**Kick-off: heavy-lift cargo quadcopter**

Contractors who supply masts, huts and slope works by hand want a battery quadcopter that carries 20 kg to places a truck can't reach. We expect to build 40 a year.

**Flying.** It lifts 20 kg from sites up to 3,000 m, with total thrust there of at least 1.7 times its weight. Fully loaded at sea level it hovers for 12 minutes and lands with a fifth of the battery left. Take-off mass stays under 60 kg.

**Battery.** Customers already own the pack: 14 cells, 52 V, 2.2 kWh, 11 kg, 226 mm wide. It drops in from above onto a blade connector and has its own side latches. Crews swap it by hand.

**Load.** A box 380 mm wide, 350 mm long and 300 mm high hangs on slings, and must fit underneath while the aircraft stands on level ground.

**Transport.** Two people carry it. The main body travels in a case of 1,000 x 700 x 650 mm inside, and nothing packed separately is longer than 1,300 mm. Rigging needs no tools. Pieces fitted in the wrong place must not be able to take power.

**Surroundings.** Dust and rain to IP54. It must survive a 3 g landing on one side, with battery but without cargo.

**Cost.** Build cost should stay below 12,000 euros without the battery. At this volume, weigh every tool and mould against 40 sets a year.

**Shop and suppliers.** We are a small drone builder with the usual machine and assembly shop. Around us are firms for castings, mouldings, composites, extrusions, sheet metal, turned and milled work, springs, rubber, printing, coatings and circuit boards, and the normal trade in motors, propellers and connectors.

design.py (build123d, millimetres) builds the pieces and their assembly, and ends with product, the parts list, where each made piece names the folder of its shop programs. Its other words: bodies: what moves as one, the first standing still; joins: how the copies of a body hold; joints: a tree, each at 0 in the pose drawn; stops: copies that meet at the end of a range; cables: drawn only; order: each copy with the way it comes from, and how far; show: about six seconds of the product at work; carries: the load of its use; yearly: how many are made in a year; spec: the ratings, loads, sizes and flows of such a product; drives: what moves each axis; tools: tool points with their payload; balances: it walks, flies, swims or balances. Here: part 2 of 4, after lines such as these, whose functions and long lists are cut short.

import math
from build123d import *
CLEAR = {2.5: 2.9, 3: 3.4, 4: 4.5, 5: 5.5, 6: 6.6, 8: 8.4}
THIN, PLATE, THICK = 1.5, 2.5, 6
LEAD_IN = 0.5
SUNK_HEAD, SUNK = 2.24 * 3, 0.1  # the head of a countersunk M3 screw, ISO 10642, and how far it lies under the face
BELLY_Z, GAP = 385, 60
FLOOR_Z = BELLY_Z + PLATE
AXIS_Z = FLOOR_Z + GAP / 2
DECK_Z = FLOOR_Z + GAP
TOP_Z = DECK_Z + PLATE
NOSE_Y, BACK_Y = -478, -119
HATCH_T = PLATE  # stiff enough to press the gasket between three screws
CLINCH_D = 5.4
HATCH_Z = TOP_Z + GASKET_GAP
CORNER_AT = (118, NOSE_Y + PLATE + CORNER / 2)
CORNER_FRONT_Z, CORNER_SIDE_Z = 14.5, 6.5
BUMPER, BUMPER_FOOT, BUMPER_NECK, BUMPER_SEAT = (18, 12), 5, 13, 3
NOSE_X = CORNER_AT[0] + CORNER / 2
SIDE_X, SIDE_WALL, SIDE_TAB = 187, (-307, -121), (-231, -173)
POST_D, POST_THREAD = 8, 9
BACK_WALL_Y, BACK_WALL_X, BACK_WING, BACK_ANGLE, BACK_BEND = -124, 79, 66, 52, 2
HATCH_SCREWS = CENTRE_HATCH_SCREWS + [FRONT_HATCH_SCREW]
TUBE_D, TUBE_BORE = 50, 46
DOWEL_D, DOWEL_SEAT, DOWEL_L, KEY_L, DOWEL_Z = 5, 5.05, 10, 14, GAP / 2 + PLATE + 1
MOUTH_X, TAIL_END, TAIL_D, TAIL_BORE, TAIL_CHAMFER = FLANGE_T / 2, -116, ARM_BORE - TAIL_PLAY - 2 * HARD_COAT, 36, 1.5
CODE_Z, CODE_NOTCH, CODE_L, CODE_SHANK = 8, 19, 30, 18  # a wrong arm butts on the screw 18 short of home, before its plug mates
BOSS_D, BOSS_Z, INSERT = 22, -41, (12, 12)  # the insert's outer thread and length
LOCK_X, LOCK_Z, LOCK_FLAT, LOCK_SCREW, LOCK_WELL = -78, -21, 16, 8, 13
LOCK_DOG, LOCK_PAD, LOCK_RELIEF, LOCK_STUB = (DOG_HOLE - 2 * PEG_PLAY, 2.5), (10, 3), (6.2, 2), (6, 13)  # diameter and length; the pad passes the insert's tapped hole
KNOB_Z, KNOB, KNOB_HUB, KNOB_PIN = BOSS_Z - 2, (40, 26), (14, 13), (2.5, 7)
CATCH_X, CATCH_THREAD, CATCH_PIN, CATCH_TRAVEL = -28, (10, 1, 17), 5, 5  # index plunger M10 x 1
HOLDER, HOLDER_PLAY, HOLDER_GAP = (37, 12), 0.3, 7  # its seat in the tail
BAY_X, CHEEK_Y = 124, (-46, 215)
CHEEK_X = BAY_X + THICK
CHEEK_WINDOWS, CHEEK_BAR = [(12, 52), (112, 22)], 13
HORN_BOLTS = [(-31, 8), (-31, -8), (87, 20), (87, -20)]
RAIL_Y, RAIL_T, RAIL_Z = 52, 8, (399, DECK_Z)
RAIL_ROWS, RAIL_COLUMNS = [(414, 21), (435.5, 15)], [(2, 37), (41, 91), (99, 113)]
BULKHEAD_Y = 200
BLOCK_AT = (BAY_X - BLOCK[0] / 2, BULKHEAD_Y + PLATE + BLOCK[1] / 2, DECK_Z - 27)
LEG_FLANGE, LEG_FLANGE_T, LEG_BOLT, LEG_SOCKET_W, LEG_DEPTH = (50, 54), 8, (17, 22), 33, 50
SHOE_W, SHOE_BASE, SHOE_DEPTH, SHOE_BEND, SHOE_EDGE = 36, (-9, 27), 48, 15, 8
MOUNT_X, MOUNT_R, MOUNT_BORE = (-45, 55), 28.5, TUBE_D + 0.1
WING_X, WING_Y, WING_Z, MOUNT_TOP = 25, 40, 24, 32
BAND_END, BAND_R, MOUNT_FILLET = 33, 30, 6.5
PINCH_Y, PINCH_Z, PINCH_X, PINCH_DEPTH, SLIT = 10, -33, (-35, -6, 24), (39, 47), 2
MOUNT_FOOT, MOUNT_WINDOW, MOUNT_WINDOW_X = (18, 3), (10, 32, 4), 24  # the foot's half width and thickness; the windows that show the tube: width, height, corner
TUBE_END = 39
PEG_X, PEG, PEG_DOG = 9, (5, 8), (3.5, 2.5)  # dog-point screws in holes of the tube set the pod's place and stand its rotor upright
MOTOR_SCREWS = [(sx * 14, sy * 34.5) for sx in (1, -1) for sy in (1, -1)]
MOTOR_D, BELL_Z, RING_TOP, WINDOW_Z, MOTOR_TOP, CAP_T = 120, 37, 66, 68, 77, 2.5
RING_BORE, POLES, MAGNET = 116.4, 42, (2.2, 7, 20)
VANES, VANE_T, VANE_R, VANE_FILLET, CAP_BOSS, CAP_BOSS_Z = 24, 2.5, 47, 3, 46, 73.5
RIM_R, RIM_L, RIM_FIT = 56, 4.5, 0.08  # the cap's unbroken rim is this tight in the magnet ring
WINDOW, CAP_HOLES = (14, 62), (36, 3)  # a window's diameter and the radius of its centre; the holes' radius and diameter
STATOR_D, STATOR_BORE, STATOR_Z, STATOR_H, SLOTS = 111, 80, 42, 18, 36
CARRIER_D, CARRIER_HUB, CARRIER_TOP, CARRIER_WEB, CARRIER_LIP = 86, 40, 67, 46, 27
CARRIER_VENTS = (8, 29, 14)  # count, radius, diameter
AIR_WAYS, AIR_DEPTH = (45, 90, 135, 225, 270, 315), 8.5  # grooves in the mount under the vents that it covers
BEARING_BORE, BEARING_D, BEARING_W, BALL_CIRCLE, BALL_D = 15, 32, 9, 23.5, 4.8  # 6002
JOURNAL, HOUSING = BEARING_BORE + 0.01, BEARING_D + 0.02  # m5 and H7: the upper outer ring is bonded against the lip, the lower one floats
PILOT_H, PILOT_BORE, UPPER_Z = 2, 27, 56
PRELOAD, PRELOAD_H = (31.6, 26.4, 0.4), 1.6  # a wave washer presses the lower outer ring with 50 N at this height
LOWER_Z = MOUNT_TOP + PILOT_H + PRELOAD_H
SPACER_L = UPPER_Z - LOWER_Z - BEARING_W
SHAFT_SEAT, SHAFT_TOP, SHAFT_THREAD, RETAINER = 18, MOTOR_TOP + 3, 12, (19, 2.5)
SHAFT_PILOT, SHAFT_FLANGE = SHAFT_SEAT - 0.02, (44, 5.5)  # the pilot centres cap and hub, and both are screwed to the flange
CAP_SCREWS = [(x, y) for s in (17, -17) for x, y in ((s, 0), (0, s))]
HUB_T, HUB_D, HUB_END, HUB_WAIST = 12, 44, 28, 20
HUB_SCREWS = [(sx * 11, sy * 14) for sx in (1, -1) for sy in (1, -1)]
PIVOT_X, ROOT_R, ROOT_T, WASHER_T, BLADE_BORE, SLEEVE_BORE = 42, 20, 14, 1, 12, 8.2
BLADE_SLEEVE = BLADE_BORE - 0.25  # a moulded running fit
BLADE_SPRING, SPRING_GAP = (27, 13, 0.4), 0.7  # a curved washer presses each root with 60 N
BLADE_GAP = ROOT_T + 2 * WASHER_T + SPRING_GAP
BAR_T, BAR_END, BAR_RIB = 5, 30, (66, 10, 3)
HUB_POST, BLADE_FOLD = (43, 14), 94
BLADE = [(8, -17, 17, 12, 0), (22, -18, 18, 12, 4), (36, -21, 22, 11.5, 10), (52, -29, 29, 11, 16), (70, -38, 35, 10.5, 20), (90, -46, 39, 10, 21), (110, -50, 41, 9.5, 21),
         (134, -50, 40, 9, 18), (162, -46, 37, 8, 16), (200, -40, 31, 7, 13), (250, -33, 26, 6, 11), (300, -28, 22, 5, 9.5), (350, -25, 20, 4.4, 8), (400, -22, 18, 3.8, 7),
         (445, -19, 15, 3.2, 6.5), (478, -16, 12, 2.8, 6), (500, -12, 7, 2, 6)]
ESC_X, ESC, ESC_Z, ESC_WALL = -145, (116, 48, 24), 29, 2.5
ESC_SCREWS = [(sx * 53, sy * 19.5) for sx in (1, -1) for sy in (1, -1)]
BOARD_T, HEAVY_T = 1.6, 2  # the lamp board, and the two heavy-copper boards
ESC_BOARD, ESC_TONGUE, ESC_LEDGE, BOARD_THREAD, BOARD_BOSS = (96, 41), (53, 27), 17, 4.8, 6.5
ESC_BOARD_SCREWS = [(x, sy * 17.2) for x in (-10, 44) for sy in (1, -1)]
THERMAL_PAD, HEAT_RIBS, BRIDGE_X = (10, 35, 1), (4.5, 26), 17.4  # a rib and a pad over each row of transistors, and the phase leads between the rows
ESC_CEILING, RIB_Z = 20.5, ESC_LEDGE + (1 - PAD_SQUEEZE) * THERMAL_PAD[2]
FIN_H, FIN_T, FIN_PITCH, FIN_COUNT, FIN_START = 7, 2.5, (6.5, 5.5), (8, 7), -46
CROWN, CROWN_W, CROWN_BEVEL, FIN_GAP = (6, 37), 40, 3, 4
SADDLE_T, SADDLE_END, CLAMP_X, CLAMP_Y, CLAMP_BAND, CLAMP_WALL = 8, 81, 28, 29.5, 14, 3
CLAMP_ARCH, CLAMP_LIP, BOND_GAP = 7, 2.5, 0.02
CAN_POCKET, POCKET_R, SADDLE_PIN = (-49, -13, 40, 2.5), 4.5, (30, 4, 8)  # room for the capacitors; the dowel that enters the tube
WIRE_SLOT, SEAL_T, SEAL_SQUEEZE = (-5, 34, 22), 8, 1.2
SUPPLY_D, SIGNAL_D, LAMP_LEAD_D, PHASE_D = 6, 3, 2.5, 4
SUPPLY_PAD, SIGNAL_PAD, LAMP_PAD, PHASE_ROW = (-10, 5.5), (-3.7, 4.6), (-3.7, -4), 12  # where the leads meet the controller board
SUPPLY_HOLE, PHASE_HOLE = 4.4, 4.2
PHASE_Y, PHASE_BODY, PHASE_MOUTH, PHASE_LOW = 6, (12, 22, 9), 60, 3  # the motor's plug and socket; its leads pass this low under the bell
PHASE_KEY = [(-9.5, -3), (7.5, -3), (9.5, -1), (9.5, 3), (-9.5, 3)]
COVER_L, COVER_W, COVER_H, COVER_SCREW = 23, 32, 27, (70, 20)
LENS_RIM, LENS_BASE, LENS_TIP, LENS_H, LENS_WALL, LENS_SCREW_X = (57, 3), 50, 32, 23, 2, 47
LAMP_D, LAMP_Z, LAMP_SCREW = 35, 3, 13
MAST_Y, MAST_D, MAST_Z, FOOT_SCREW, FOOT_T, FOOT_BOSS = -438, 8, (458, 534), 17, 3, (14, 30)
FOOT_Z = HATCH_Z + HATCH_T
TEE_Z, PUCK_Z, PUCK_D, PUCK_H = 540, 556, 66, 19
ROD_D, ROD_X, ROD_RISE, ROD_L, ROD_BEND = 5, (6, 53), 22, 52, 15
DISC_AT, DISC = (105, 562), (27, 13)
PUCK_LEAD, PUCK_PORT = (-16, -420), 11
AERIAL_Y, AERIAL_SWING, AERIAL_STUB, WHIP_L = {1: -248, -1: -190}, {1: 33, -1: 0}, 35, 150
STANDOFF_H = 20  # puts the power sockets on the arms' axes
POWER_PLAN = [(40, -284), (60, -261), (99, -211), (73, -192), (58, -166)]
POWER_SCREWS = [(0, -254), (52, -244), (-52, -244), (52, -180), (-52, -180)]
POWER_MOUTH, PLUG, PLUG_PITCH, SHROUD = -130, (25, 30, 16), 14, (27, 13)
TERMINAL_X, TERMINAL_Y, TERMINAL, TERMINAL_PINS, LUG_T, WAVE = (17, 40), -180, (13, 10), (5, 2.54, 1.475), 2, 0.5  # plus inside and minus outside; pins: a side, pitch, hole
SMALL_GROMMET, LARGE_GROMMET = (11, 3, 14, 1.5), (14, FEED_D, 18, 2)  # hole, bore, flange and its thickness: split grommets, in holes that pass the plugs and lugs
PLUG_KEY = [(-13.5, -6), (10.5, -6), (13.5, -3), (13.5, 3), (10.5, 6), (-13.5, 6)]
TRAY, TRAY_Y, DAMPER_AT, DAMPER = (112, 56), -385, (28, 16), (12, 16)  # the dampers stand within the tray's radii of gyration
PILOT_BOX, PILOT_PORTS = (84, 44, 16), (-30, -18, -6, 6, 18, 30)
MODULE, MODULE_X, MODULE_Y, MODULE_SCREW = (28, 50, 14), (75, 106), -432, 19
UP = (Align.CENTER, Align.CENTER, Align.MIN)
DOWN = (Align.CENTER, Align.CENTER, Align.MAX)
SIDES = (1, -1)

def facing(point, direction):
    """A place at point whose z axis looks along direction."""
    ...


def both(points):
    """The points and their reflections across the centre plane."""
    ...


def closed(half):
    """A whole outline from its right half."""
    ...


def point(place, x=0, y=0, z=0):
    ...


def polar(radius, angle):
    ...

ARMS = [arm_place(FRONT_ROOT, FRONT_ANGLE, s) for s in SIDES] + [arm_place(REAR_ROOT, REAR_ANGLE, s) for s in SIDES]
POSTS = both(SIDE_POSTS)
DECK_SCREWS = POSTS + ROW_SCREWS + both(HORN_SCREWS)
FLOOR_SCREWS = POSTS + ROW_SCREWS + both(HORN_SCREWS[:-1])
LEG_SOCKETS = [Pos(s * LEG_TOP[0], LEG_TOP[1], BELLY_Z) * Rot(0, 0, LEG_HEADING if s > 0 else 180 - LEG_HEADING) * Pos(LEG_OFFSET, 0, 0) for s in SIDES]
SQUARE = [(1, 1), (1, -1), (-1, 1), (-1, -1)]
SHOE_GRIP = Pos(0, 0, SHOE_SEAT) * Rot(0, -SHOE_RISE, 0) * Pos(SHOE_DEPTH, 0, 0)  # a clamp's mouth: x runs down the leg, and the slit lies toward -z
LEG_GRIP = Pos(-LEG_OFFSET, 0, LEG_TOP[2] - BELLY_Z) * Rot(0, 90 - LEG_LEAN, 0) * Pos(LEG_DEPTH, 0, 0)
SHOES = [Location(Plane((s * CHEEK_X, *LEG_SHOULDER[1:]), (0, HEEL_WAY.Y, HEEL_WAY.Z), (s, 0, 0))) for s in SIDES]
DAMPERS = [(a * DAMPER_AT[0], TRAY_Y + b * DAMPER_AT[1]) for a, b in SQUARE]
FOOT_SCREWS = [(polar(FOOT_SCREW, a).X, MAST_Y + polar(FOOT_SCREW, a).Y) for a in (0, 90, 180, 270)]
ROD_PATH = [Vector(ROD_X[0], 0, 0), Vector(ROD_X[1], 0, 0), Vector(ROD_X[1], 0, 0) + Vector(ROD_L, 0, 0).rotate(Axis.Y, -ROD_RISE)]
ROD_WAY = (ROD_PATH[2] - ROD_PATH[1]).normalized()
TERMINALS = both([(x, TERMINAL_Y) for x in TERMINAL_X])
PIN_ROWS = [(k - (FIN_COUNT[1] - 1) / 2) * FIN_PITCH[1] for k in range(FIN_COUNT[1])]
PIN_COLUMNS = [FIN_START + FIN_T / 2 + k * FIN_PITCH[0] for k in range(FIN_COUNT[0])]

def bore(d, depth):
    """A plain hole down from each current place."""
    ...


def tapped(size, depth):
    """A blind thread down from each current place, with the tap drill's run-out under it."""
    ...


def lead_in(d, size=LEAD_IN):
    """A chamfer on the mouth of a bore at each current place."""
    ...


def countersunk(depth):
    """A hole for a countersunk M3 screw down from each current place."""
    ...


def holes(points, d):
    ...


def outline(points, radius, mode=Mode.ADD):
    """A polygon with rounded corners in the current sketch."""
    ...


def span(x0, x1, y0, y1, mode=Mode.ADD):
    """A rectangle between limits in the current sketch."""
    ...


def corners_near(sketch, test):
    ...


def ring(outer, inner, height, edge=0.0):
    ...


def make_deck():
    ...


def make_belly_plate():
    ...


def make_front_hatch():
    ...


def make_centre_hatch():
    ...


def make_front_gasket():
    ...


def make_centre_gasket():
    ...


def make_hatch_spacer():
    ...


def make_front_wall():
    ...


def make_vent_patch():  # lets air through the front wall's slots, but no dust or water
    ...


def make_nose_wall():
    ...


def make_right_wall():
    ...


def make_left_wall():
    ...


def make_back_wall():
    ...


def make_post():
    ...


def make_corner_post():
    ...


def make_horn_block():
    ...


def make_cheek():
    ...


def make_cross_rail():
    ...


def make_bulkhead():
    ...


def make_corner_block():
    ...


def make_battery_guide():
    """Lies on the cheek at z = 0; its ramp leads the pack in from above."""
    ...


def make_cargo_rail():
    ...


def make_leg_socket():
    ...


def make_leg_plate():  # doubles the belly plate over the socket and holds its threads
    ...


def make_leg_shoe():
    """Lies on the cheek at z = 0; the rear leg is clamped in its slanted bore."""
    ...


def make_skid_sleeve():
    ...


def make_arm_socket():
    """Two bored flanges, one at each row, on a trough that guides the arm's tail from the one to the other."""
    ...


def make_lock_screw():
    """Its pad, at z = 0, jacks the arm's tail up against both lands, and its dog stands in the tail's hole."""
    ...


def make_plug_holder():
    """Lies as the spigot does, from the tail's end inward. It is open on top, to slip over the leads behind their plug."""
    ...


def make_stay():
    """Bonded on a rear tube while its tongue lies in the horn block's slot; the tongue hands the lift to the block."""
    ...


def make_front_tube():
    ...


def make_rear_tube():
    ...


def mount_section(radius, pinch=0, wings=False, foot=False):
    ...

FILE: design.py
def make_motor_mount():
    stations = [MOUNT_X[0], -BAND_END, -WING_X, WING_X, BAND_END, MOUNT_X[1]]
    sections = [mount_section(MOUNT_R, PINCH_DEPTH[0]), mount_section(BAND_R, PINCH_DEPTH[0]), mount_section(BAND_R, PINCH_DEPTH[1], wings=True, foot=True),
                mount_section(BAND_R, PINCH_DEPTH[1], foot=True), mount_section(MOUNT_R)]
    with BuildPart() as mount:
        for x0, x1, section in zip(stations, stations[1:], sections):
            extrude(Plane.YZ.offset(x0) * section, amount=x1 - x0, dir=(1, 0, 0))
        with Locations((0, 0, MOUNT_TOP)):  # the pilot centres the carrier and seats the bearings' wave washer
            Cylinder(BEARING_D / 2 - 0.04, PILOT_H, align=UP)
        chamfer(mount.edges().sort_by(Axis.Z)[-1], 0.3)
        with Locations((0, 0, LOWER_Z)):
            bore(PILOT_BORE, LOWER_Z)
        with BuildSketch(Plane.XY.offset(MOUNT_TOP)):
            for angle in AIR_WAYS:
                SlotCenterPoint(polar(WING_Y, angle), polar(CARRIER_VENTS[1], angle), CARRIER_VENTS[2])
        extrude(amount=-AIR_DEPTH, mode=Mode.SUBTRACT)
        with Locations(facing((MOUNT_X[0], 0, 0), (-1, 0, 0)), facing((MOUNT_X[1], 0, 0), (1, 0, 0))):
            bore(MOUNT_BORE, MOUNT_X[1])
            lead_in(MOUNT_BORE)
        with BuildSketch(Plane.XZ):
            with Locations(*both([(MOUNT_WINDOW_X, 0)])):
                RectangleRounded(*MOUNT_WINDOW)
        extrude(amount=WING_Y, both=True, mode=Mode.SUBTRACT)
        Box(4 * MOUNT_X[1], SLIT, 2 * PINCH_DEPTH[1], align=DOWN, mode=Mode.SUBTRACT)
        with Locations(*[(x, y, MOUNT_TOP) for x, y in MOTOR_SCREWS]):
            bore(CLEAR[4], MOUNT_TOP - WING_Z + 1)
        with Locations(*[facing((x, -PINCH_Y - 10, PINCH_Z), (0, -1, 0)) for x in PINCH_X]):
            bore(8, 10.5)
            bore(CLEAR[4], 10 + PINCH_Y)
            bore(4, 40)
        with Locations(*[facing((LENS_SCREW_X, s * MOUNT_R, 0), (0, s, 0)) for s in SIDES]):
            bore(3.2, MOUNT_R)
        with Locations(*[facing((s * PEG_X, WING_Y, 0), (0, 1, 0)) for s in SIDES]):
            bore(PEG[0], 2 * WING_Y)
    return mount.part


def make_carrier():
    top = STATOR_Z + STATOR_H
    with BuildPart() as carrier:
        with BuildSketch(Plane.XZ):
            outline([(HOUSING / 2 + LEAD_IN, MOUNT_TOP), (CARRIER_D / 2, MOUNT_TOP), (CARRIER_D / 2, STATOR_Z), (STATOR_BORE / 2 - 0.03, STATOR_Z),
                     (STATOR_BORE / 2 - 0.03, top - LEAD_IN), (STATOR_BORE / 2 - 0.03 - LEAD_IN, top), (CARRIER_HUB / 2, top), (CARRIER_HUB / 2, CARRIER_TOP),
                     (CARRIER_LIP / 2, CARRIER_TOP), (CARRIER_LIP / 2, UPPER_Z + BEARING_W), (HOUSING / 2, UPPER_Z + BEARING_W), (HOUSING / 2, MOUNT_TOP + LEAD_IN)], 0)
        revolve(axis=Axis.Z)
        with BuildSketch(Plane.XY.offset(CARRIER_WEB)):
            Circle(STATOR_BORE / 2 - 3)
            Circle(CARRIER_HUB / 2 + 1, mode=Mode.SUBTRACT)
        extrude(amount=top, mode=Mode.SUBTRACT)
        with Locations((0, 0, CARRIER_WEB)), PolarLocations(CARRIER_VENTS[1], CARRIER_VENTS[0]):
            bore(CARRIER_VENTS[2], CARRIER_WEB)
        with Locations(*[facing((x, y, MOUNT_TOP), (0, 0, -1)) for x, y in MOTOR_SCREWS]):
            tapped(4, POST_THREAD)
    return carrier.part


def make_stator_core():
    with BuildPart() as core:
        with BuildSketch():
            Circle(STATOR_D / 2)
            Circle(STATOR_D / 2 - 1.5, mode=Mode.SUBTRACT)
            with PolarLocations(STATOR_D / 2, SLOTS, 180 / SLOTS):
                Rectangle(5, 2.2, mode=Mode.SUBTRACT)
            with PolarLocations(STATOR_D / 2 - 7, SLOTS):
                Rectangle(12, 3.4)
            Circle(STATOR_BORE / 2 + 3.5)
            Circle(STATOR_BORE / 2, mode=Mode.SUBTRACT)
        extrude(amount=STATOR_H)
    return core.part


def make_stator_winding():
    inner, outer = STATOR_BORE / 2 + 3.8, STATOR_D / 2 - 2
    with BuildPart() as coil:
        with BuildSketch(Plane.YZ.offset(inner)):
            with Locations((0, STATOR_H / 2)):
                RectangleRounded(7.2, STATOR_H + 7, 3)
                Rectangle(3.4, STATOR_H, mode=Mode.SUBTRACT)
        extrude(amount=outer - inner)
    with BuildPart() as winding:
        with PolarLocations(0, SLOTS):
            add(coil.part)
        with BuildSketch(Plane.XY.offset(-4.5)):  # the links between the coils
            Circle(inner + 5)
            Circle(inner + 1, mode=Mode.SUBTRACT)
        extrude(amount=2)
        with Locations((-inner - 6, 0, -3)):  # the three phase ends
            Box(8, 2 * PHASE_Y + PHASE_D + 2, 9.5, align=DOWN)
    return winding.part


def make_magnet_ring():
    with BuildPart() as rotor:
        Cylinder(MOTOR_D / 2, RING_TOP - BELL_Z, align=UP)
        Cylinder(RING_BORE / 2, RING_TOP - BELL_Z, align=UP, mode=Mode.SUBTRACT)
        with Locations((0, 0, STATOR_Z + STATOR_H / 2 - BELL_Z)), PolarLocations(RING_BORE / 2 - MAGNET[0] / 2 + 0.1, POLES):
            Box(MAGNET[0] + 0.2, *MAGNET[1:])
    return rotor.part


def make_rotor_cap():
    under, low, spigot = MOTOR_TOP - CAP_T, RING_TOP - RIM_L, (RING_BORE + RIM_FIT) / 2
    with BuildPart() as cap:
        with BuildSketch(Plane.XZ):
            outline([(0, CAP_BOSS_Z), (CAP_BOSS / 2, CAP_BOSS_Z), (CAP_BOSS / 2, under), (RIM_R, under), (RIM_R, low), (spigot - 0.3, low), (spigot, low + 0.3), (spigot, RING_TOP),
                     (MOTOR_D / 2, RING_TOP), (MOTOR_D / 2, MOTOR_TOP - 1), (MOTOR_D / 2 - 1, MOTOR_TOP), (0, MOTOR_TOP)], 0)
        revolve(axis=Axis.Z)
        with BuildSketch(Plane.XY.offset(WINDOW_Z)) as vanes:  # they throw the cooling air out through the windows between them
            Circle(RIM_R + 1)
            Circle(RIM_R, mode=Mode.SUBTRACT)
            with PolarLocations(RIM_R, VANES):
                Rectangle(2 * (RIM_R - VANE_R), VANE_T)
            Circle(RIM_R + 1, mode=Mode.INTERSECT)
            fillet(corners_near(vanes.sketch_local, lambda x, y: abs(math.hypot(x, y) - RIM_R) < 0.1), VANE_FILLET)
        extrude(amount=under - WINDOW_Z)
        with Locations((0, 0, under)), PolarLocations(WINDOW[1], VANES, 180 / VANES):
            bore(WINDOW[0], under - WINDOW_Z)
        with Locations(*[(0, s * CAP_HOLES[0], MOTOR_TOP) for s in SIDES]):
            bore(CAP_HOLES[1], CAP_T)
        with Locations(facing((0, 0, CAP_BOSS_Z), (0, 0, -1))):
            bore(SHAFT_SEAT, MOTOR_TOP)
            lead_in(SHAFT_SEAT)
        with Locations(*[(x, y, MOTOR_TOP) for x, y in HUB_SCREWS]):
            bore(CLEAR[4], MOTOR_TOP - CAP_BOSS_Z)
        with Locations(*[(x, y, MOTOR_TOP) for x, y in CAP_SCREWS]):
            countersunk(MOTOR_TOP - CAP_BOSS_Z)
    return cap.part


def make_rotor_shaft():
    """The hub's screws clamp the cap on its flange with 10 kN: that joint opens at 62 N m, and the rotor tilts it with 36 at most."""
    end, shoulder, under = LOWER_Z + 0.3, UPPER_Z + BEARING_W, CAP_BOSS_Z - SHAFT_FLANGE[1]
    journal, neck, flange, pilot = JOURNAL / 2, SHAFT_SEAT / 2, SHAFT_FLANGE[0] / 2, SHAFT_PILOT / 2
    with BuildPart() as shaft:
        with BuildSketch(Plane.XZ):
            outline([(0, end), (journal - LEAD_IN, end), (journal, end + LEAD_IN), (journal, shoulder), (neck, shoulder), (neck, under), (flange - LEAD_IN, under), (flange, under + LEAD_IN),
                     (flange, CAP_BOSS_Z), (pilot, CAP_BOSS_Z), (pilot, SHAFT_TOP - LEAD_IN), (pilot - LEAD_IN, SHAFT_TOP), (0, SHAFT_TOP)], 0)
        revolve(axis=Axis.Z)
        with Locations(facing((0, 0, end), (0, 0, -1))):
            tapped(6, SHAFT_THREAD)
        for size, screws in ((4, HUB_SCREWS), (3, CAP_SCREWS)):
            with Locations(*[(x, y, CAP_BOSS_Z) for x, y in screws]):
                bore(size, SHAFT_FLANGE[1])
    return shaft.part


def make_inner_spacer():
    return ring(BEARING_BORE + 4, BEARING_BORE + 0.2, SPACER_L)


def make_preload_washer():
    outer, inner, thickness = PRELOAD
    wave = (PRELOAD_H - thickness) / 2
    rims = [Edge.make_spline([polar(d / 2, a) + (0, 0, wave + wave * math.cos(math.radians(3 * a))) for a in range(0, 360, 10)], periodic=True) for d in (inner, outer)]
    with BuildPart() as washer:
        extrude(Face.make_surface_from_curves(*rims), amount=thickness, dir=(0, 0, 1))
    return washer.part


def make_retainer():
    return ring(RETAINER[0], CLEAR[6], RETAINER[1])


def make_bearing_inner():
    with BuildPart() as inner:
        add(ring(20.4, BEARING_BORE, BEARING_W, 0.3))
        with Locations((0, 0, BEARING_W / 2)):
            Torus(BALL_CIRCLE / 2, BALL_D / 2 + 0.05, mode=Mode.SUBTRACT)
    return inner.part


def make_bearing_outer():  # with its balls and seals
    with BuildPart() as outer:
        with BuildSketch(Plane.XZ):
            r, w = BEARING_D / 2, BEARING_W
            outline([(10.3, 0.3), (13.3, 0.3), (13.3, 0), (r - 0.3, 0), (r, 0.3), (r, w - 0.3), (r - 0.3, w), (13.3, w), (13.3, w - 0.3), (10.3, w - 0.3)], 0)
        revolve(axis=Axis.Z)
        with Locations((0, 0, BEARING_W / 2)):
            Torus(BALL_CIRCLE / 2, BALL_D / 2)
    return outer.part


# ================================================================ propeller
def dumbbell(end, centre=0):
    with BuildSketch() as plan:
        Rectangle(2 * PIVOT_X, HUB_WAIST)
        with Locations(*both([(PIVOT_X, 0)])):
            Circle(end / 2)
        if centre:
            Circle(centre / 2)
        fillet(corners_near(plan, lambda x, y: abs(abs(y) - HUB_WAIST / 2) < 0.1), 5)
    return plan.sketch


def make_hub():
    with BuildPart() as hub:
        extrude(dumbbell(HUB_END, HUB_D), amount=HUB_T)
        with Locations((0, 0, HUB_T)):  # carries the bar and stops the folded blades
            Box(*HUB_POST, BLADE_GAP, align=UP)
        with Locations(facing((0, 0, 0), (0, 0, -1))):  # centres on the shaft's pilot
            bore(SHAFT_SEAT, SHAFT_TOP - MOTOR_TOP + 0.5)
            lead_in(SHAFT_SEAT)
        with Locations(*[(x, y, HUB_T) for x, y in HUB_SCREWS]):
            bore(CLEAR[4], HUB_T)
        with Locations(*both([(PIVOT_X, 0, HUB_T)])):
            bore(8, HUB_T)
    return hub.part


def make_hub_bar():
    with BuildPart() as bar:
        extrude(dumbbell(BAR_END), amount=BAR_T)
        with BuildSketch(Plane.XY.offset(BAR_T)):
            SlotOverall(*BAR_RIB[:2])
        extrude(amount=BAR_RIB[2])
        with Locations(*both([(PIVOT_X, 0, BAR_T)])):
            bore(CLEAR[8], BAR_T)
    return bar.part


def make_blade_sleeve():
    return ring(BLADE_SLEEVE, SLEEVE_BORE, BLADE_GAP)


def make_blade_washer():
    return ring(HUB_END, BLADE_BORE, WASHER_T)


def make_blade_spring():  # its rim stands 0.2 into the bar that it presses on
    outer, inner, thickness = BLADE_SPRING
    rise = SPRING_GAP + 0.2 - thickness
    radius = (outer / 2) ** 2 / (2 * rise)
    with BuildPart() as spring:
        with BuildSketch():
            Circle(outer / 2)
            Circle(inner / 2, mode=Mode.SUBTRACT)
        extrude(amount=2 * SPRING_GAP)
        with BuildSketch(Plane.XZ):
            with Locations((0, radius)):
                Circle(radius)
                Circle(radius - thickness, mode=Mode.SUBTRACT)
        extrude(amount=outer, both=True, mode=Mode.INTERSECT)
    return spring.part


def aerofoil(x, trailing, leading, thickness, pitch, hand):
    """A cambered section across the blade, back and face; near the root it is an oval."""
    chord, wing = leading - trailing, min(1, (x - BLADE[0][0]) / 70)

    def spot(t):
        s = (1 + math.cos(t)) / 2  # 0 at the leading edge
        half = thickness / 2 * math.sin(t) * (1 - 0.55 * wing * math.cos(t)) / (1 + 0.13 * wing)
        turned = Vector(leading - s * chord, half + wing * 0.035 * chord * (4 * s * (1 - s) - 0.7)).rotate(Axis.Z, pitch)
        return x, hand * turned.X, turned.Y

    return Wire([Edge.make_spline([spot(start + k * math.pi / 6) for k in range(7)], parameters=list(range(7))) for start in (0, math.pi)])


def blade(hand):
    with BuildPart() as piece:
        add(Solid.make_loft([aerofoil(*row, hand) for row in BLADE]))
        with BuildSketch():
            Circle(ROOT_R)
            outline([(0, -ROOT_R), (12, -ROOT_R), (19, -12), (19, 12), (12, ROOT_R), (0, ROOT_R)], 0)
        extrude(amount=ROOT_T / 2, both=True)
        Cylinder(BLADE_BORE / 2, 2 * ROOT_T, mode=Mode.SUBTRACT)
    return piece.part


def make_anticlockwise_blade():
    return blade(1)


def make_clockwise_blade():
    return blade(-1)


# ================================================================ speed controller and lamp
def controller_cavity(bosses=(), ribs=()):
    x, y = ESC[0] / 2 - ESC_WALL, ESC[1] / 2 - ESC_WALL
    corner = [(x, y - 7), (x - 7, y - 7), (x - 7, y)]  # leaves a boss for each screw
    with BuildSketch() as cavity:
        outline(closed([(a, -b) for a, b in reversed(corner)] + corner), 3.2)
        for bx, by in bosses:  # the board lies on these
            with Locations((bx, math.copysign(y, by))):
                SlotCenterToCenter(2 * (y - abs(by)), BOARD_BOSS, rotation=90, mode=Mode.SUBTRACT)
        for rib in ribs:
            span(rib - THERMAL_PAD[0] / 2, rib + THERMAL_PAD[0] / 2, -ESC[1], ESC[1], Mode.SUBTRACT)
        if bosses:
            offset(amount=-2.7)
            offset(amount=2.7)
    return cavity.sketch


def make_controller_housing():
    length, width, height = ESC
    with BuildPart() as housing:
        with BuildSketch():
            RectangleRounded(length, width, 4)
        extrude(amount=height)
        with BuildSketch(Plane.XY.offset(height)):
            with Locations(((CROWN[0] + CROWN[1]) / 2, 0)):
                Rectangle(CROWN[1] - CROWN[0], CROWN_W)
        extrude(amount=FIN_H)
        chamfer(housing.edges().group_by(Axis.Z)[-1], CROWN_BEVEL)
        with BuildSketch(Plane.XY.offset(height)):
            with Locations(*[(x, y) for x in PIN_COLUMNS for y in PIN_ROWS]):
                Rectangle(FIN_T, FIN_T)
            for y in PIN_ROWS[1:-1]:
                span(-length / 2, FIN_START - FIN_GAP, y - FIN_T / 2, y + FIN_T / 2)
                span(CROWN[1] + FIN_GAP, length / 2, y - FIN_T / 2, y + FIN_T / 2)
        extrude(amount=FIN_H)
        chamfer([e for e in housing.edges().filter_by(Axis.Y).group_by(Axis.Z)[-1] if abs(e.center().X) > length / 2 - 0.1], CROWN_BEVEL)
        extrude(controller_cavity(), amount=ESC_LEDGE, dir=(0, 0, 1), mode=Mode.SUBTRACT)
        extrude(controller_cavity(ESC_BOARD_SCREWS), amount=RIB_Z, dir=(0, 0, 1), mode=Mode.SUBTRACT)
        extrude(controller_cavity(ESC_BOARD_SCREWS, HEAT_RIBS), amount=ESC_CEILING, dir=(0, 0, 1), mode=Mode.SUBTRACT)
        with Locations((length / 2, 0, 0)):  # port for the motor's socket
            Box(4 * ESC_WALL, PHASE_BODY[1] + 0.2, PHASE_BODY[2] + 0.1, align=UP, mode=Mode.SUBTRACT)
        with Locations(*[(x, y, height) for x, y in ESC_SCREWS]):
            bore(CLEAR[3], height)
        with Locations(*[facing((x, y, ESC_LEDGE), (0, 0, -1)) for x, y in ESC_BOARD_SCREWS]):
            tapped(2.5, BOARD_THREAD)
    return housing.part


def make_controller_saddle():
    with BuildPart() as saddle:
        with BuildSketch() as plan:
            outline([(-ESC[0] / 2, -ESC[1] / 2), (SADDLE_END, -ESC[1] / 2), (SADDLE_END, ESC[1] / 2), (-ESC[0] / 2, ESC[1] / 2)], 4)
            RectangleRounded(2 * CLAMP_X + 11, 2 * CLAMP_Y + 9, 4.5)
            fillet(corners_near(plan, lambda x, y: abs(abs(y) - ESC[1] / 2) < 0.1 and abs(x) < CLAMP_X + 6), 4.5)
            with Locations((WIRE_SLOT[0], 0)):
                RectangleRounded(*WIRE_SLOT[1:], 7, mode=Mode.SUBTRACT)
            holes([(a * CLAMP_X, b * CLAMP_Y) for a, b in SQUARE], CLEAR[3])
            holes(ESC_SCREWS + [(COVER_SCREW[0], s * COVER_SCREW[1]) for s in SIDES], 3)
            holes([(SADDLE_PIN[0], 0)], SADDLE_PIN[1] + BOND_GAP)
        extrude(amount=-SADDLE_T)
        with BuildSketch():
            with Locations(((CAN_POCKET[0] + CAN_POCKET[1]) / 2, 0)):
                RectangleRounded(CAN_POCKET[1] - CAN_POCKET[0], CAN_POCKET[2], POCKET_R)
        extrude(amount=-CAN_POCKET[3], mode=Mode.SUBTRACT)
        with Locations((0, 0, -ESC_Z)):
            Cylinder(TUBE_D / 2, 2 * ESC[0], rotation=(0, 90, 0), mode=Mode.SUBTRACT)
    return saddle.part


def make_controller_clamp():
    """Lies on the tube's axis; four screws draw it up toward the saddle."""
    top, outer = ESC_Z - SADDLE_T - 1, TUBE_D / 2 + CLAMP_WALL
    with BuildPart() as clamp:
        for x in (-CLAMP_X, CLAMP_X):
            with BuildSketch(Plane.YZ.offset(x)):
                Circle(outer)
                outline(closed([(outer - 1, -6), (CLAMP_Y + 4.5, 6), (CLAMP_Y + 4.5, top)]), 0)
            extrude(amount=CLAMP_BAND / 2, both=True)
        with BuildSketch(Plane.YZ):
            Circle(outer)
            span(-outer, outer, 0, top)
            span(-outer - CLAMP_LIP, outer + CLAMP_LIP, top - CLAMP_LIP, top)
        extrude(amount=CLAMP_X, both=True)
        with BuildSketch(Plane.XZ):  # an arched window between the bands
            with Locations((0, -outer)):
                RectangleRounded(2 * CLAMP_X - CLAMP_BAND, 2 * outer, CLAMP_ARCH)
        extrude(amount=TUBE_D, both=True, mode=Mode.SUBTRACT)
        with BuildSketch(Plane.YZ):
            Circle(TUBE_D / 2)
            span(-TUBE_D / 2, TUBE_D / 2, 0, TUBE_D)
        extrude(amount=2 * CLAMP_X, both=True, mode=Mode.SUBTRACT)
        with Locations(*[(a * CLAMP_X, b * CLAMP_Y, top) for a, b in SQUARE]):
            bore(4, 9)
    return clamp.part


def make_lead_cover():
    x0 = ESC[0] / 2 + 0.3
    with BuildPart() as cover:
        with BuildSketch(Plane.YZ.offset(x0)):
            outline(closed([(COVER_W / 2, 0), (COVER_W / 2, COVER_H - 8), (COVER_W / 2 - 4, COVER_H)]), 0)
            span(-ESC[1] / 2, ESC[1] / 2, 0, 3)
        extrude(amount=COVER_L)
        chamfer(cover.edges().filter_by(Axis.Y).group_by(Axis.Z)[-1].sort_by(Axis.X)[0], 6)
        with BuildSketch(Plane.YZ.offset(x0)):
            outline(closed([(COVER_W / 2 - 2, 0), (COVER_W / 2 - 2, COVER_H - 9), (COVER_W / 2 - 3, COVER_H - 8)]), 0)
        extrude(amount=COVER_L - 2, mode=Mode.SUBTRACT)
        with Locations((x0 + COVER_L, 0, 0)):
            Box(6, 2 * PHASE_Y + PHASE_D + 1, PHASE_LOW + PHASE_D / 2 + 0.3, align=UP, mode=Mode.SUBTRACT)
        with Locations(*[(COVER_SCREW[0], s * COVER_SCREW[1], 3) for s in SIDES]):
            bore(CLEAR[3], 3)
    return cover.part


def make_lead_seal():
    """Fills the slot through saddle and tube, and keeps the leads off the carbon's edge; each is pushed in from the side."""
    leads = [((SUPPLY_PAD[0], s * SUPPLY_PAD[1]), SUPPLY_D) for s in SIDES] + [(SIGNAL_PAD, SIGNAL_D), (LAMP_PAD, LAMP_LEAD_D)]
    with BuildPart() as seal:
        with BuildSketch():
            with Locations((WIRE_SLOT[0], 0)):
                RectangleRounded(WIRE_SLOT[1] + 2 * SEAL_SQUEEZE, WIRE_SLOT[2] + 2 * SEAL_SQUEEZE, 7)
            for (x, y), d in leads:
                holes([(x, y)], d)
                span(x - 0.3, x + 0.3, y, math.copysign(WIRE_SLOT[2], y), Mode.SUBTRACT)
        extrude(amount=SEAL_T)
    return seal.part


def make_phase_socket():
    """Its mouth is at x = 0; the housing's wall stands between its two ribs."""
    length, width, height = PHASE_BODY
    wall = ESC[0] / 2 - ESC_WALL / 2 - PHASE_MOUTH
    with BuildPart() as socket:
        with Locations((-length / 2, 0, 0)):
            Box(*PHASE_BODY, align=UP)
        with Locations(*[(wall + s * (ESC_WALL / 2 + 0.85), 0, height) for s in SIDES]):
            Box(1.5, width, 2, align=UP)
        with BuildSketch(Plane.YZ):
            with Locations((0, height / 2)):
                outline(PHASE_KEY, 0)
        extrude(amount=-8, mode=Mode.SUBTRACT)
    return socket.part


def make_phase_plug():
    with BuildPart() as plug:
        with Locations((PHASE_BODY[0] / 2 - 1, 0, 0)):
            Box(PHASE_BODY[0] - 2, *PHASE_BODY[1:], align=UP)
        with BuildSketch(Plane.YZ):
            with Locations((0, PHASE_BODY[2] / 2)):
                outline(PHASE_KEY, 0)
            offset(amount=0.02, kind=Kind.INTERSECTION)
        extrude(amount=-7.5)
    return plug.part


def make_controller_board():
    with BuildPart() as board:
        with BuildSketch() as plan:
            RectangleRounded(*ESC_BOARD, 3)
            span(0, ESC_TONGUE[0], -ESC_TONGUE[1] / 2, ESC_TONGUE[1] / 2)
            fillet(corners_near(plan, lambda x, y: abs(abs(y) - ESC_TONGUE[1] / 2) < 0.1), 1.5)
            holes(ESC_BOARD_SCREWS, 2.7)
            holes([(SUPPLY_PAD[0], s * SUPPLY_PAD[1]) for s in SIDES], SUPPLY_HOLE)
            holes([(BRIDGE_X, k * PHASE_ROW) for k in (-1, 0, 1)], PHASE_HOLE)
        extrude(amount=HEAVY_T)
    return board.part


def make_thermal_pad():  # drawn free: it is squeezed between the transistors' drain copper and a rib of the housing
    with BuildPart() as pad:
        Box(*THERMAL_PAD, align=DOWN)
    return pad.part

def make_lens():
    """Its z axis points outward; the spigot below z = 0 is the tube's stop in the mount."""
    spigot, depth, rim = MOUNT_BORE / 2 - 0.2, MOUNT_X[1] - TUBE_END, LENS_RIM[1]
    with BuildPart() as lens:
        with BuildSketch(Plane.XZ):
            outline([(0, LENS_H), (LENS_TIP / 2 - 3, LENS_H), (LENS_TIP / 2, LENS_H - 2), (LENS_BASE / 2, rim), (LENS_RIM[0] / 2, rim), (LENS_RIM[0] / 2, 0), (spigot, 0),
                     (spigot, 0.6 - depth), (spigot - 0.6, -depth), (spigot - 2.5, -depth), (spigot - 2.5, rim), (LENS_TIP / 2 - LENS_WALL, LENS_H - 3), (LENS_TIP / 2 - 4, LENS_H - LENS_WALL),
                     (0, LENS_H - LENS_WALL)], 0)
        revolve(axis=Axis.Z)
        for k in range(8):  # flutes spread the light
            with BuildSketch(Plane.XZ.rotated((0, 0, 22.5 + 45 * k))):
                outline([(LENS_BASE / 2 - 1, rim), (LENS_BASE / 2 + 1.5, rim), (LENS_TIP / 2 + 2, LENS_H - 3), (LENS_TIP / 2 - 0.5, LENS_H - 3)], 0)
            extrude(amount=1.5, both=True)
        with Locations(*both([(LAMP_SCREW, 0, LAMP_Z)])):  # posts for the lamp board
            Cylinder(2.6, LENS_H - LAMP_Z - 1.8, align=UP)
        with BuildSketch(Plane.XZ):
            for s in SIDES:
                outline([(s * x, z) for x, z in [(LAMP_SCREW, LAMP_Z), (spigot - 1.9, LAMP_Z), (LENS_TIP / 2 - 1.4, LENS_H - 3), (LAMP_SCREW, LENS_H - 1.8)]], 0)
        extrude(amount=2.5, both=True)
        with Locations(*[facing((x, 0, LAMP_Z), (0, 0, -1)) for x in (LAMP_SCREW, -LAMP_SCREW)]):
            bore(1.8, 7)
        with Locations(*[facing((0, s * (spigot - 1.5), LENS_SCREW_X - MOUNT_X[1]), (0, s, 0)) for s in SIDES]):
            Cylinder(3.5, 5, align=DOWN)
        with Locations(*[facing((0, s * spigot, LENS_SCREW_X - MOUNT_X[1]), (0, s, 0)) for s in SIDES]):
            bore(2.4, 8)
    return lens.part


def make_lamp_board():
    with BuildPart() as board:
        with BuildSketch():
            Circle(LAMP_D / 2)
            holes(both([(LAMP_SCREW, 0)]), 2.4)
        extrude(amount=BOARD_T)
    return board.part


# ================================================================ mast and aerials
def make_mast_foot():
    with BuildPart() as foot:
        with BuildSketch() as plan:
            for angle in (0, 90):
                SlotOverall(2 * FOOT_SCREW + 9, 9, rotation=angle)
            fillet(corners_near(plan, lambda x, y: math.hypot(x, y) < 8), 6)
            holes([(x, y - MAST_Y) for x, y in FOOT_SCREWS], CLEAR[3])
        extrude(amount=FOOT_T)
        Cylinder(FOOT_BOSS[0] / 2, FOOT_BOSS[1], align=UP)
        with Locations((0, 0, FOOT_BOSS[1])):
            bore(MAST_D + 0.1, FOOT_Z + FOOT_BOSS[1] - MAST_Z[0])
            bore(MAST_D - 2, FOOT_BOSS[1])
            lead_in(MAST_D + 0.1)
    return foot.part


def make_mast():
    return ring(MAST_D, MAST_D - 2, MAST_Z[1] - MAST_Z[0])


def make_mast_head():
    """Its origin is where the aerial rods meet the mast."""
    top = PUCK_Z - TEE_Z
    with BuildPart() as head:
        with BuildSketch(Plane.XZ):
            outline([(0, -18), (6, -18), (6, top - 6), (9, top - 2.5), (20, top - 2.5), (20, top), (0, top)], 0)
        revolve(axis=Axis.Z)
        Cylinder(4.2, 32, rotation=(0, 90, 0))
        with Locations(facing((0, 0, -18), (0, 0, -1))):
            bore(MAST_D + 0.3, MAST_Z[1] - TEE_Z + 18)
            bore(MAST_D - 2, 18 + top)
        with BuildSketch(Plane.XY.offset(top)):  # the puck's lead is laid in from the side
            with Locations((0, 2 * PUCK_PORT)):
                SlotCenterToCenter(2 * PUCK_PORT, 4.5, rotation=90)
        extrude(amount=-6, mode=Mode.SUBTRACT)
        with Locations(*[facing((s * 16, 0, 0), (s, 0, 0)) for s in SIDES]):
            bore(ROD_D + 0.3, 16 - ROD_X[0])
            bore(ROD_D - 1, 16)
    return head.part


def make_aerial_rod():
    with BuildPart() as rod:
        with BuildLine():
            FilletPolyline(*ROD_PATH, radius=ROD_BEND)
        with BuildSketch(Plane.YZ.offset(ROD_X[0])):
            Circle(ROD_D / 2)
            Circle(ROD_D / 2 - 1, mode=Mode.SUBTRACT)
        sweep()
    return rod.part


def make_heading_aerial():
    with BuildPart() as aerial:
        with Locations((DISC_AT[0], 0, DISC_AT[1] - TEE_Z)):
            Cylinder(DISC[0] / 2, DISC[1], align=UP)
        fillet(aerial.edges().sort_by(Axis.Z)[-1], 2)
        with Locations((DISC_AT[0] - 2, 0, DISC_AT[1] - TEE_Z)):
            Cylinder(9, 10, align=DOWN)
        with Locations(facing(ROD_PATH[2], ROD_WAY)):
            bore(ROD_D + 0.1, 20)
    return aerial.part


def make_puck():
    with BuildPart() as puck:
        with BuildSketch(Plane.XZ):
            with BuildLine():
                r = PUCK_D / 2
                Polyline((22.5, PUCK_H - 1), (22.5, PUCK_H - 2), (21.5, PUCK_H - 2), (21.5, PUCK_H), (0, PUCK_H), (0, 0), (r - 4, 0))
                Spline((r - 4, 0), (r, 6), (r - 4, PUCK_H - 5), (22.5, PUCK_H - 1))
            make_face()
        revolve(axis=Axis.Z)
    return puck.part


def make_aerial_socket():
    """The wall's outer face is z = 0."""
    with BuildPart() as socket:
        Cylinder(6.5, 20, align=UP)
        Cylinder(5, AERIAL_STUB - 6, align=UP)
        with Locations((0, 0, AERIAL_STUB)):
            Cylinder(6.5, 10, rotation=(90, 0, 0))
        Cylinder(6.35 / 2, 10, align=DOWN)
    return socket.part


def make_aerial_whip():
    with BuildPart() as whip:
        with Locations((0, 0, -3)):
            Cone(3.8, 4.9, WHIP_L, align=DOWN)
        fillet(whip.edges().sort_by(Axis.Z)[0], 2.5)
        Cylinder(6.5, 12, rotation=(90, 0, 0), mode=Mode.SUBTRACT)
    return whip.part


# ================================================================ electrics
def make_power_board():
    with BuildPart() as board:
        with BuildSketch():
            outline(closed(POWER_PLAN), 2)
            holes(POWER_SCREWS, 3.2)
            holes([point(arm, POWER_MOUTH - PLUG[0], s * PLUG_PITCH / 2)[:2] for arm in ARMS for s in SIDES], SUPPLY_HOLE)
            with Locations(*TERMINALS), terminal_pins():
                Circle(TERMINAL_PINS[2] / 2, mode=Mode.SUBTRACT)
        extrude(amount=HEAVY_T)
    return board.part


def terminal_pins():
    count, pitch, _ = TERMINAL_PINS
    return GridLocations(pitch, pitch, count, count)


def make_power_socket():
    """Its mouth is at the origin."""
    with BuildPart() as socket:
        with Locations((-PLUG[0] / 2, 0, 0)):
            Box(*PLUG)
        chamfer(socket.edges().filter_by(Axis.X).group_by(Axis.Z)[-1], 2.5)
        with BuildSketch(Plane.YZ):
            outline(PLUG_KEY, 0)
        extrude(amount=-10, mode=Mode.SUBTRACT)
    return socket.part


def make_power_plug():
    """Its shroud lies in the plug holder, and it mates as the arm goes home."""
    with BuildPart() as plug:
        with BuildSketch(Plane.YZ.offset(0.5)):
            RectangleRounded(*PLUG[1:], 5)
        extrude(amount=TAIL_END - POWER_MOUTH - 0.5)
        with BuildSketch(Plane.YZ.offset(TAIL_END - POWER_MOUTH)):
            RectangleRounded(*SHROUD, 5)
        extrude(amount=HOLDER[1])
        with BuildSketch(Plane.YZ.offset(0.5)):
            outline(PLUG_KEY, 0)
            offset(amount=-0.1, kind=Kind.INTERSECTION)
        extrude(amount=-10)
        chamfer(plug.edges().group_by(Axis.X)[0], 1)
    return plug.part


def make_terminal():
    with BuildPart() as terminal:
        Box(TERMINAL[0], *TERMINAL, align=UP)
        with Locations((0, 0, TERMINAL[1])):
            bore(6, TERMINAL[1] - 1)
        with terminal_pins():  # square pins that bite into the plated holes
            Cylinder(TERMINAL_PINS[2] / 2 + 0.015, 3.5, align=DOWN)
    return terminal.part


def make_cable_lug():
    with BuildPart() as lug:
        with BuildSketch():
            with Locations((0, 5)):
                SlotOverall(22, 12, rotation=90)
            Circle(3.2, mode=Mode.SUBTRACT)
        extrude(amount=LUG_T)
        with Locations(facing((0, 11, 4), (0, 1, 0))):
            Cylinder(4.5, 14, align=UP)
    return lug.part


def make_tray():
    """Thick, so that its mass tunes the dampers low and their screws lie sunk under the flight controller."""
    with BuildPart() as tray:
        with BuildSketch():
            RectangleRounded(*TRAY, 6)
        extrude(amount=THICK)
        with Locations(*[(x, y - TRAY_Y, THICK) for x, y in DAMPERS]):
            countersunk(THICK)
    return tray.part


def make_damper():
    """A thin soft bellows between two tapped ends: 160 g on four of them bounce, roll and pitch at 13 to 14 Hz, under half the rotors' slowest hover."""
    r, height = DAMPER[0] / 2, DAMPER[1]
    half = [(1.5, 0), (3.5, 0), (3.5, 4.5), (r, height / 2 - 1)], [(r - 0.8, height / 2 - 0.7), (3.2, 5.2), (1.5, 5.2)]
    with BuildPart() as damper:
        with BuildSketch(Plane.XZ):
            outline(half[0] + [(x, height - z) for x, z in half[0][::-1] + half[1][::-1]] + half[1], 0)
        revolve(axis=Axis.Z)
    return damper.part


def make_flight_controller():
    with BuildPart() as box:
        Box(*PILOT_BOX, align=UP)
        fillet(box.edges().filter_by(Axis.Z), 3)
        chamfer(box.edges().group_by(Axis.Z)[-1], 1)
        with Locations(*[(x, s * PILOT_BOX[1] / 2, PILOT_BOX[2] / 2) for x in PILOT_PORTS for s in SIDES]):  # keyed JST-GH sockets
            Box(9, 1, 4.5, mode=Mode.SUBTRACT)
    return box.part


def make_module(fins=0):
    with BuildPart() as module:
        Box(*MODULE, align=UP)
        fillet(module.edges().filter_by(Axis.Z), 2)
        if fins:
            with Locations((0, 0, MODULE[2])), GridLocations(4, 1, fins, 1):
                Box(2, MODULE[1], 4, mode=Mode.SUBTRACT)
        with Locations(*[facing((0, s * MODULE_SCREW, 0), (0, 0, -1)) for s in SIDES]):
            bore(3, 5)
    return module.part


# ================================================================ standard parts
def cap_screw(d, length):
    head, key = {2.5: (4.5, 2), 3: (5.5, 2.5), 4: (7, 3), 5: (8.5, 4), 6: (10, 5), 8: (13, 6)}[d]
    with BuildPart() as screw:
        Cylinder(head / 2, d, align=UP)
        chamfer(screw.edges().sort_by(Axis.Z)[-1], d / 10)
        Cylinder(d / 2, length, align=DOWN)
        with BuildSketch(Plane.XY.offset(d)):
            RegularPolygon(key / 2, 6, major_radius=False)
        extrude(amount=-0.55 * d, mode=Mode.SUBTRACT)
    return screw.part


def button_screw(d, length):
    head, height, key = {3: (5.7, 1.65, 2), 4: (7.6, 2.2, 2.5), 6: (10.5, 3.3, 4)}[d]
    with BuildPart() as screw:
        with BuildSketch(Plane.XZ):
            outline([(0, -length), (d / 2, -length), (d / 2, 0), (head / 2, 0), (head / 2, 0.2 * height), (0.4 * head, 0.7 * height), (0.24 * head, height), (0, height)], 0)
        revolve(axis=Axis.Z)
        with BuildSketch(Plane.XY.offset(height)):
            RegularPolygon(key / 2, 6, major_radius=False)
        extrude(amount=-0.6 * height, mode=Mode.SUBTRACT)
    return screw.part


def sunk_screw(length):
    with BuildPart() as screw:
        Cylinder(1.5, length, align=DOWN)
        Cone(1.5, SUNK_HEAD / 2, SUNK_HEAD / 2 - 1.5, align=DOWN)
        with BuildSketch():
            RegularPolygon(1, 6, major_radius=False)
        extrude(amount=-1.1, mode=Mode.SUBTRACT)
    return screw.part


def tapping_screw(d, length):
    with BuildPart() as screw:
        Cylinder(0.95 * d, 0.83 * d, align=UP)
        fillet(screw.edges().sort_by(Axis.Z)[-1], 0.35 * d)
        Cylinder(d / 2, length, align=DOWN)
        with Locations((0, 0, 0.83 * d)):
            for angle in (0, 90):
                Box(d, 0.2 * d, d, rotation=(0, 0, angle), mode=Mode.SUBTRACT)
    return screw.part


def dowel(d, length):
    with BuildPart() as piece:
        Cylinder(d / 2, length, align=UP)
        chamfer(piece.edges().filter_by(GeomType.CIRCLE), d / 10)
    return piece.part


def make_peg_screw():
    """The origin is in the face behind its dog."""
    with BuildPart() as screw:
        Cylinder(PEG[0] / 2, PEG[1] - PEG_DOG[1], align=UP)
        Cylinder(PEG_DOG[0] / 2, PEG_DOG[1], align=DOWN)
        with BuildSketch(Plane.XY.offset(PEG[1] - PEG_DOG[1])):
            RegularPolygon(1.25, 6, major_radius=False)
        extrude(amount=-3, mode=Mode.SUBTRACT)
    return screw.part


def make_lock_knob():  # DIN 6336
    d, height = KNOB
    with BuildPart() as knob:
        with BuildSketch(Plane.XY.offset(KNOB_HUB[1])) as star:
            Circle(d / 2)
            with PolarLocations(0.56 * d, 7):
                Circle(0.15 * d, mode=Mode.SUBTRACT)
            fillet(star.vertices(), 0.06 * d)
        extrude(amount=height - KNOB_HUB[1])
        chamfer(knob.edges().group_by(Axis.Z)[-1], 1.5)
        Cylinder(KNOB_HUB[0] / 2, KNOB_HUB[1], align=UP)
        Cylinder(LOCK_STUB[0] / 2, LOCK_STUB[1] + 1, align=UP, mode=Mode.SUBTRACT)
        with Locations((0, 0, KNOB_PIN[1])):
            Cylinder(KNOB_PIN[0] / 2, KNOB_HUB[0], rotation=(0, 90, 0), mode=Mode.SUBTRACT)
    return knob.part


def make_catch_body():
    d, pitch, length = CATCH_THREAD
    with BuildPart() as body:
        Cylinder(d / 2, length, align=DOWN)
        chamfer(body.edges().group_by(Axis.Z)[0], 0.6 * pitch)
        with BuildSketch():
            RegularPolygon(6.5, 6, major_radius=False)
        extrude(amount=6)
        Cylinder(CATCH_PIN / 2 + 0.03, 4 * length, mode=Mode.SUBTRACT)
    return body.part


def make_catch_pin():  # with its knob
    r, tip = CATCH_PIN / 2, -CATCH_THREAD[2] - CATCH_TRAVEL
    with BuildPart() as pin:
        with BuildSketch(Plane.XZ):
            outline([(0, tip), (r - 0.4, tip), (r, tip + 0.4), (r, 6.3), (6.5, 6.3), (6.5, 13), (10.5, 18), (10.5, 21), (6, 25.3), (0, 26.3)], 0)
        revolve(axis=Axis.Z)
    return pin.part


def nut(d, flats, height):
    with BuildPart() as piece:
        with BuildSketch():
            RegularPolygon(flats / 2, 6, major_radius=False)
            Circle(d / 2, mode=Mode.SUBTRACT)
        extrude(amount=height)
    return piece.part


def grommet(hole, cable, flange, rim, panel=THIN):
    with BuildPart() as piece:
        with Locations((0, 0, rim / 2), (0, 0, -panel - rim / 2)):
            Cylinder(flange / 2, rim)
        fillet(piece.edges(), 0.5)
        Cylinder(hole / 2, panel, align=DOWN)
        Cylinder(cable / 2, 10, mode=Mode.SUBTRACT)
    return piece.part


def make_clinch_nut():
    with BuildPart() as piece:
        Cylinder(7.9 / 2, 2, align=UP)
        Cylinder(CLINCH_D / 2, 0.9, align=DOWN)
        Cylinder(2, 10, mode=Mode.SUBTRACT)
    return piece.part


def make_insert():
    with BuildPart() as insert:
        Cylinder(2, 6, align=DOWN)
        bore(3, 6)
    return insert.part


def make_mast_bush():
    with BuildPart() as bush:
        Cylinder(4.5, 1, align=DOWN)
        Cylinder((MAST_D - 2.1) / 2, HATCH_T + FOOT_T, align=UP)
        Cylinder((MAST_D - 3) / 2, 20, mode=Mode.SUBTRACT)
    return bush.part


def make_cable_tie():  # round the cheek's lower bar and the leads under it
    path = [(0, CHEEK_BAR), (0, -16), (2, -21), (7, -21), (9, -16), (9, -3), (THICK, CHEEK_BAR)]
    with BuildPart() as tie:
        with BuildSketch(Plane.XZ):
            outline(path, 0)
            offset(amount=1)
            outline(path, 0, Mode.SUBTRACT)
        extrude(amount=1.8, both=True)
        with Locations((11, 0, -4)):
            Box(4, 6, 5)
    return tie.part


def make_bumper():
    with BuildPart() as bumper:
        with Locations((0, 0, -BUMPER[1])):
            Cylinder(BUMPER[0] / 2, BUMPER_FOOT, align=UP)
        fillet(bumper.edges().filter_by(GeomType.CIRCLE), 1.5)
        Cylinder(BUMPER_NECK / 2, BUMPER[1], align=DOWN)
        bore(4.3, BUMPER[1])
        with Locations(facing((0, 0, -BUMPER[1]), (0, 0, -1))):
            bore(8, BUMPER[1] - BUMPER_SEAT)
    return bumper.part


if __name__ == "__main__":
    X, Y, Z = Vector(1, 0, 0), Vector(0, 1, 0), Vector(0, 0, 1)
    FLIP = Rot(180, 0, 0)
    ACROSS, ALONG = Location(Plane.XZ), Location(Plane.YZ)  # upright, across the body and along it
    m25x6, m3x8, m3x12, m3x16, m3x30 = cap_screw(2.5, 6), cap_screw(3, 8), cap_screw(3, 12), cap_screw(3, 16), cap_screw(3, 30)
    m4x10, m4x12, m4x14, m4x16, m4x20 = cap_screw(4, 10), cap_screw(4, 12), cap_screw(4, 14), cap_screw(4, 16), cap_screw(4, 20)
    m5x10, m5x12, m5x14, m5x16, m5x30, m6x10, m8x30 = cap_screw(5, 10), cap_screw(5, 12), cap_screw(5, 14), cap_screw(5, 16), cap_screw(5, 30), cap_screw(6, 10), cap_screw(8, 30)
    s3x8, s3x10, code_screw = sunk_screw(8), sunk_screw(10), cap_screw(4, CODE_L)
    b3x6, b4x6, b4x12, b6x12 = button_screw(3, 6), button_screw(4, 6), button_screw(4, 12), button_screw(6, 12)
    row_dowel, arm_key, knob_pin, saddle_dowel = dowel(DOWEL_D, DOWEL_L), dowel(DOWEL_D, KEY_L), dowel(KNOB_PIN[0], KNOB_HUB[0]), dowel(*SADDLE_PIN[1:])
    t22, t29 = tapping_screw(2.2, 6.5), tapping_screw(2.9, 9.5)
    nut3, nut4, aerial_nut = nut(3, 5.5, 4), nut(4, 7, 5), nut(6.35, 8, 2)
    large_grommet, small_grommet, hatch_grommet = grommet(*LARGE_GROMMET), grommet(*SMALL_GROMMET), grommet(*SMALL_GROMMET, HATCH_T)
    insert, standoff, clinch_nut, thread_insert = make_insert(), ring(6, 3, STANDOFF_H), make_clinch_nut(), ring(INSERT[0], LOCK_SCREW, INSERT[1])
    blade_spring, terminal_washer, hatch_spacer = make_blade_spring(), ring(12, 6.4, WAVE), make_hatch_spacer()
    nose_wall, post, corner_post, bumper = make_nose_wall(), make_post(), make_corner_post(), make_bumper()
    horn_block, cheek, corner_block, guide, cargo_rail = make_horn_block(), make_cheek(), make_corner_block(), make_battery_guide(), make_cargo_rail()
    leg_socket, leg_plate, leg_shoe, sleeve = make_leg_socket(), make_leg_plate(), make_leg_shoe(), make_skid_sleeve()
    arm_socket, holder, lock_screw, lock_knob = make_arm_socket(), make_plug_holder(), make_lock_screw(), make_lock_knob()
    catch_body, catch_pin, peg_screw = make_catch_body(), make_catch_pin(), make_peg_screw()
    stay, front_tube, rear_tube = make_stay(), make_front_tube(), make_rear_tube()
    mount, carrier, core, winding, magnet_ring = make_motor_mount(), make_carrier(), make_stator_core(), make_stator_winding(), make_magnet_ring()
    cap, shaft, inner_spacer, preload_washer, retainer = make_rotor_cap(), make_rotor_shaft(), make_inner_spacer(), make_preload_washer(), make_retainer()
    bearing_inner, bearing_outer = make_bearing_inner(), make_bearing_outer()
    hub, bar, blade_sleeve, blade_washer = make_hub(), make_hub_bar(), make_blade_sleeve(), make_blade_washer()
    blades = {1: make_anticlockwise_blade(), -1: make_clockwise_blade()}
    housing, saddle, clamp, cover, controller_board = make_controller_housing(), make_controller_saddle(), make_controller_clamp(), make_lead_cover(), make_controller_board()
    lead_seal, phase_socket, phase_plug = make_lead_seal(), make_phase_socket(), make_phase_plug()
    lens, lamp_board, rod, heading_aerial = make_lens(), make_lamp_board(), make_aerial_rod(), make_heading_aerial()
    aerial_socket, whip, thermal_pad, tie = make_aerial_socket(), make_aerial_whip(), make_thermal_pad(), make_cable_tie()
    power_socket, power_plug, terminal, lug, damper = make_power_socket(), make_power_plug(), make_terminal(), make_cable_lug(), make_damper()
    regulator, radio = make_module(6), make_module()
    grips = [(LEG_SOCKETS, LEG_GRIP, LEG_SOCKET_W), (SHOES, SHOE_GRIP, SHOE_W)]
    assembly = Compound(children=[
        Pos(0, 0, BELLY_Z) * make_belly_plate(),  # Belly plate-1
        Pos(0, 0, DECK_Z) * make_deck(),  # Deck-1
        *[Pos(x, y, DECK_Z) * FLIP * clinch_nut for x, y in HATCH_SCREWS],  # Hatch nut
        *[Pos(x, y, TOP_Z) * hatch_spacer for x, y in HATCH_SCREWS + both([CORNER_AT])],  # Hatch spacer
        Pos(0, 0, TOP_Z) * make_front_gasket(),  # Front gasket-1
        Pos(0, 0, TOP_Z) * make_centre_gasket(),  # Centre gasket-1
        Pos(0, 0, HATCH_Z) * make_front_hatch(),  # Front hatch-1
        Pos(0, 0, HATCH_Z) * make_centre_hatch(),  # Centre hatch-1
        Pos(0, NOSE_Y + PLATE, AXIS_Z) * ACROSS * make_front_wall(),  # Front wall-1
        Pos(0, NOSE_Y + PLATE, FLOOR_Z) * make_vent_patch(),  # Vent patch-1
        *[Pos(x, 0, AXIS_Z) * ALONG * nose_wall for x in (NOSE_X, -NOSE_X - PLATE)],  # Nose wall
        Pos(SIDE_X, 0, AXIS_Z) * ALONG * make_right_wall(),  # Right wall-1
        Pos(-SIDE_X - PLATE, 0, AXIS_Z) * ALONG * make_left_wall(),  # Left wall-1
        Pos(0, BACK_WALL_Y, AXIS_Z) * make_back_wall(),  # Back wall-1
        *[Pos(x, y, AXIS_Z) * post for x, y in POSTS],  # Post
        *[Pos(x, y, AXIS_Z) * corner_post for x, y in both([CORNER_AT])],  # Corner post
        *[Pos(x, y, BELLY_Z) * bumper for x, y in both([CORNER_AT])],  # Bumper
        *[Pos(x, y, BELLY_Z - BUMPER_SEAT) * FLIP * m4x12 for x, y in both([CORNER_AT])],  # Bumper screw
        *[Pos(x, y, TOP_Z) * m4x10 for x, y in DECK_SCREWS],  # Deck screw
        *[Pos(x, y, BELLY_Z) * FLIP * m4x10 for x, y in FLOOR_SCREWS],  # Belly screw
        *[facing((a * CORNER_AT[0], NOSE_Y, AXIS_Z + b * CORNER_FRONT_Z), -Y) * m4x10 for a, b in SQUARE],  # Front screw
        *[facing((a * (NOSE_X + PLATE), CORNER_AT[1], AXIS_Z + b * CORNER_SIDE_Z), a * X) * m4x10 for a, b in SQUARE],  # Nose screw
        *[Pos(x, y, FOOT_Z) * m4x14 for x, y in both([CORNER_AT])],  # Corner screw
        *[Pos(x, y, FOOT_Z) * m4x10 for x, y in HATCH_SCREWS],  # Hatch screw
        *[Pos(0, 0, AXIS_Z) * Rot(0, turn, 0) * horn_block for turn in (0, 180)],  # Horn block
        *[Pos(x, 0, 0) * ALONG * cheek for x in (BAY_X, -CHEEK_X)],  # Cheek
        *[facing((s * BAY_X, y, AXIS_Z + z), -s * X) * m5x14 for s in SIDES for y, z in HORN_BOLTS],  # Cheek screw
        Pos(0, RAIL_Y, 0) * ACROSS * make_cross_rail(),  # Cross rail-1
        *[facing((s * CHEEK_X, RAIL_Y, z), s * X) * m4x16 for s in SIDES for z, _ in RAIL_ROWS],  # Rail screw
        Pos(0, BULKHEAD_Y + PLATE, 0) * ACROSS * make_bulkhead(),  # Bulkhead-1
        *[Pos(at) * Rot(0, turn, 0) * corner_block for at, turn in zip(both([BLOCK_AT]), (0, 180))],  # Corner block
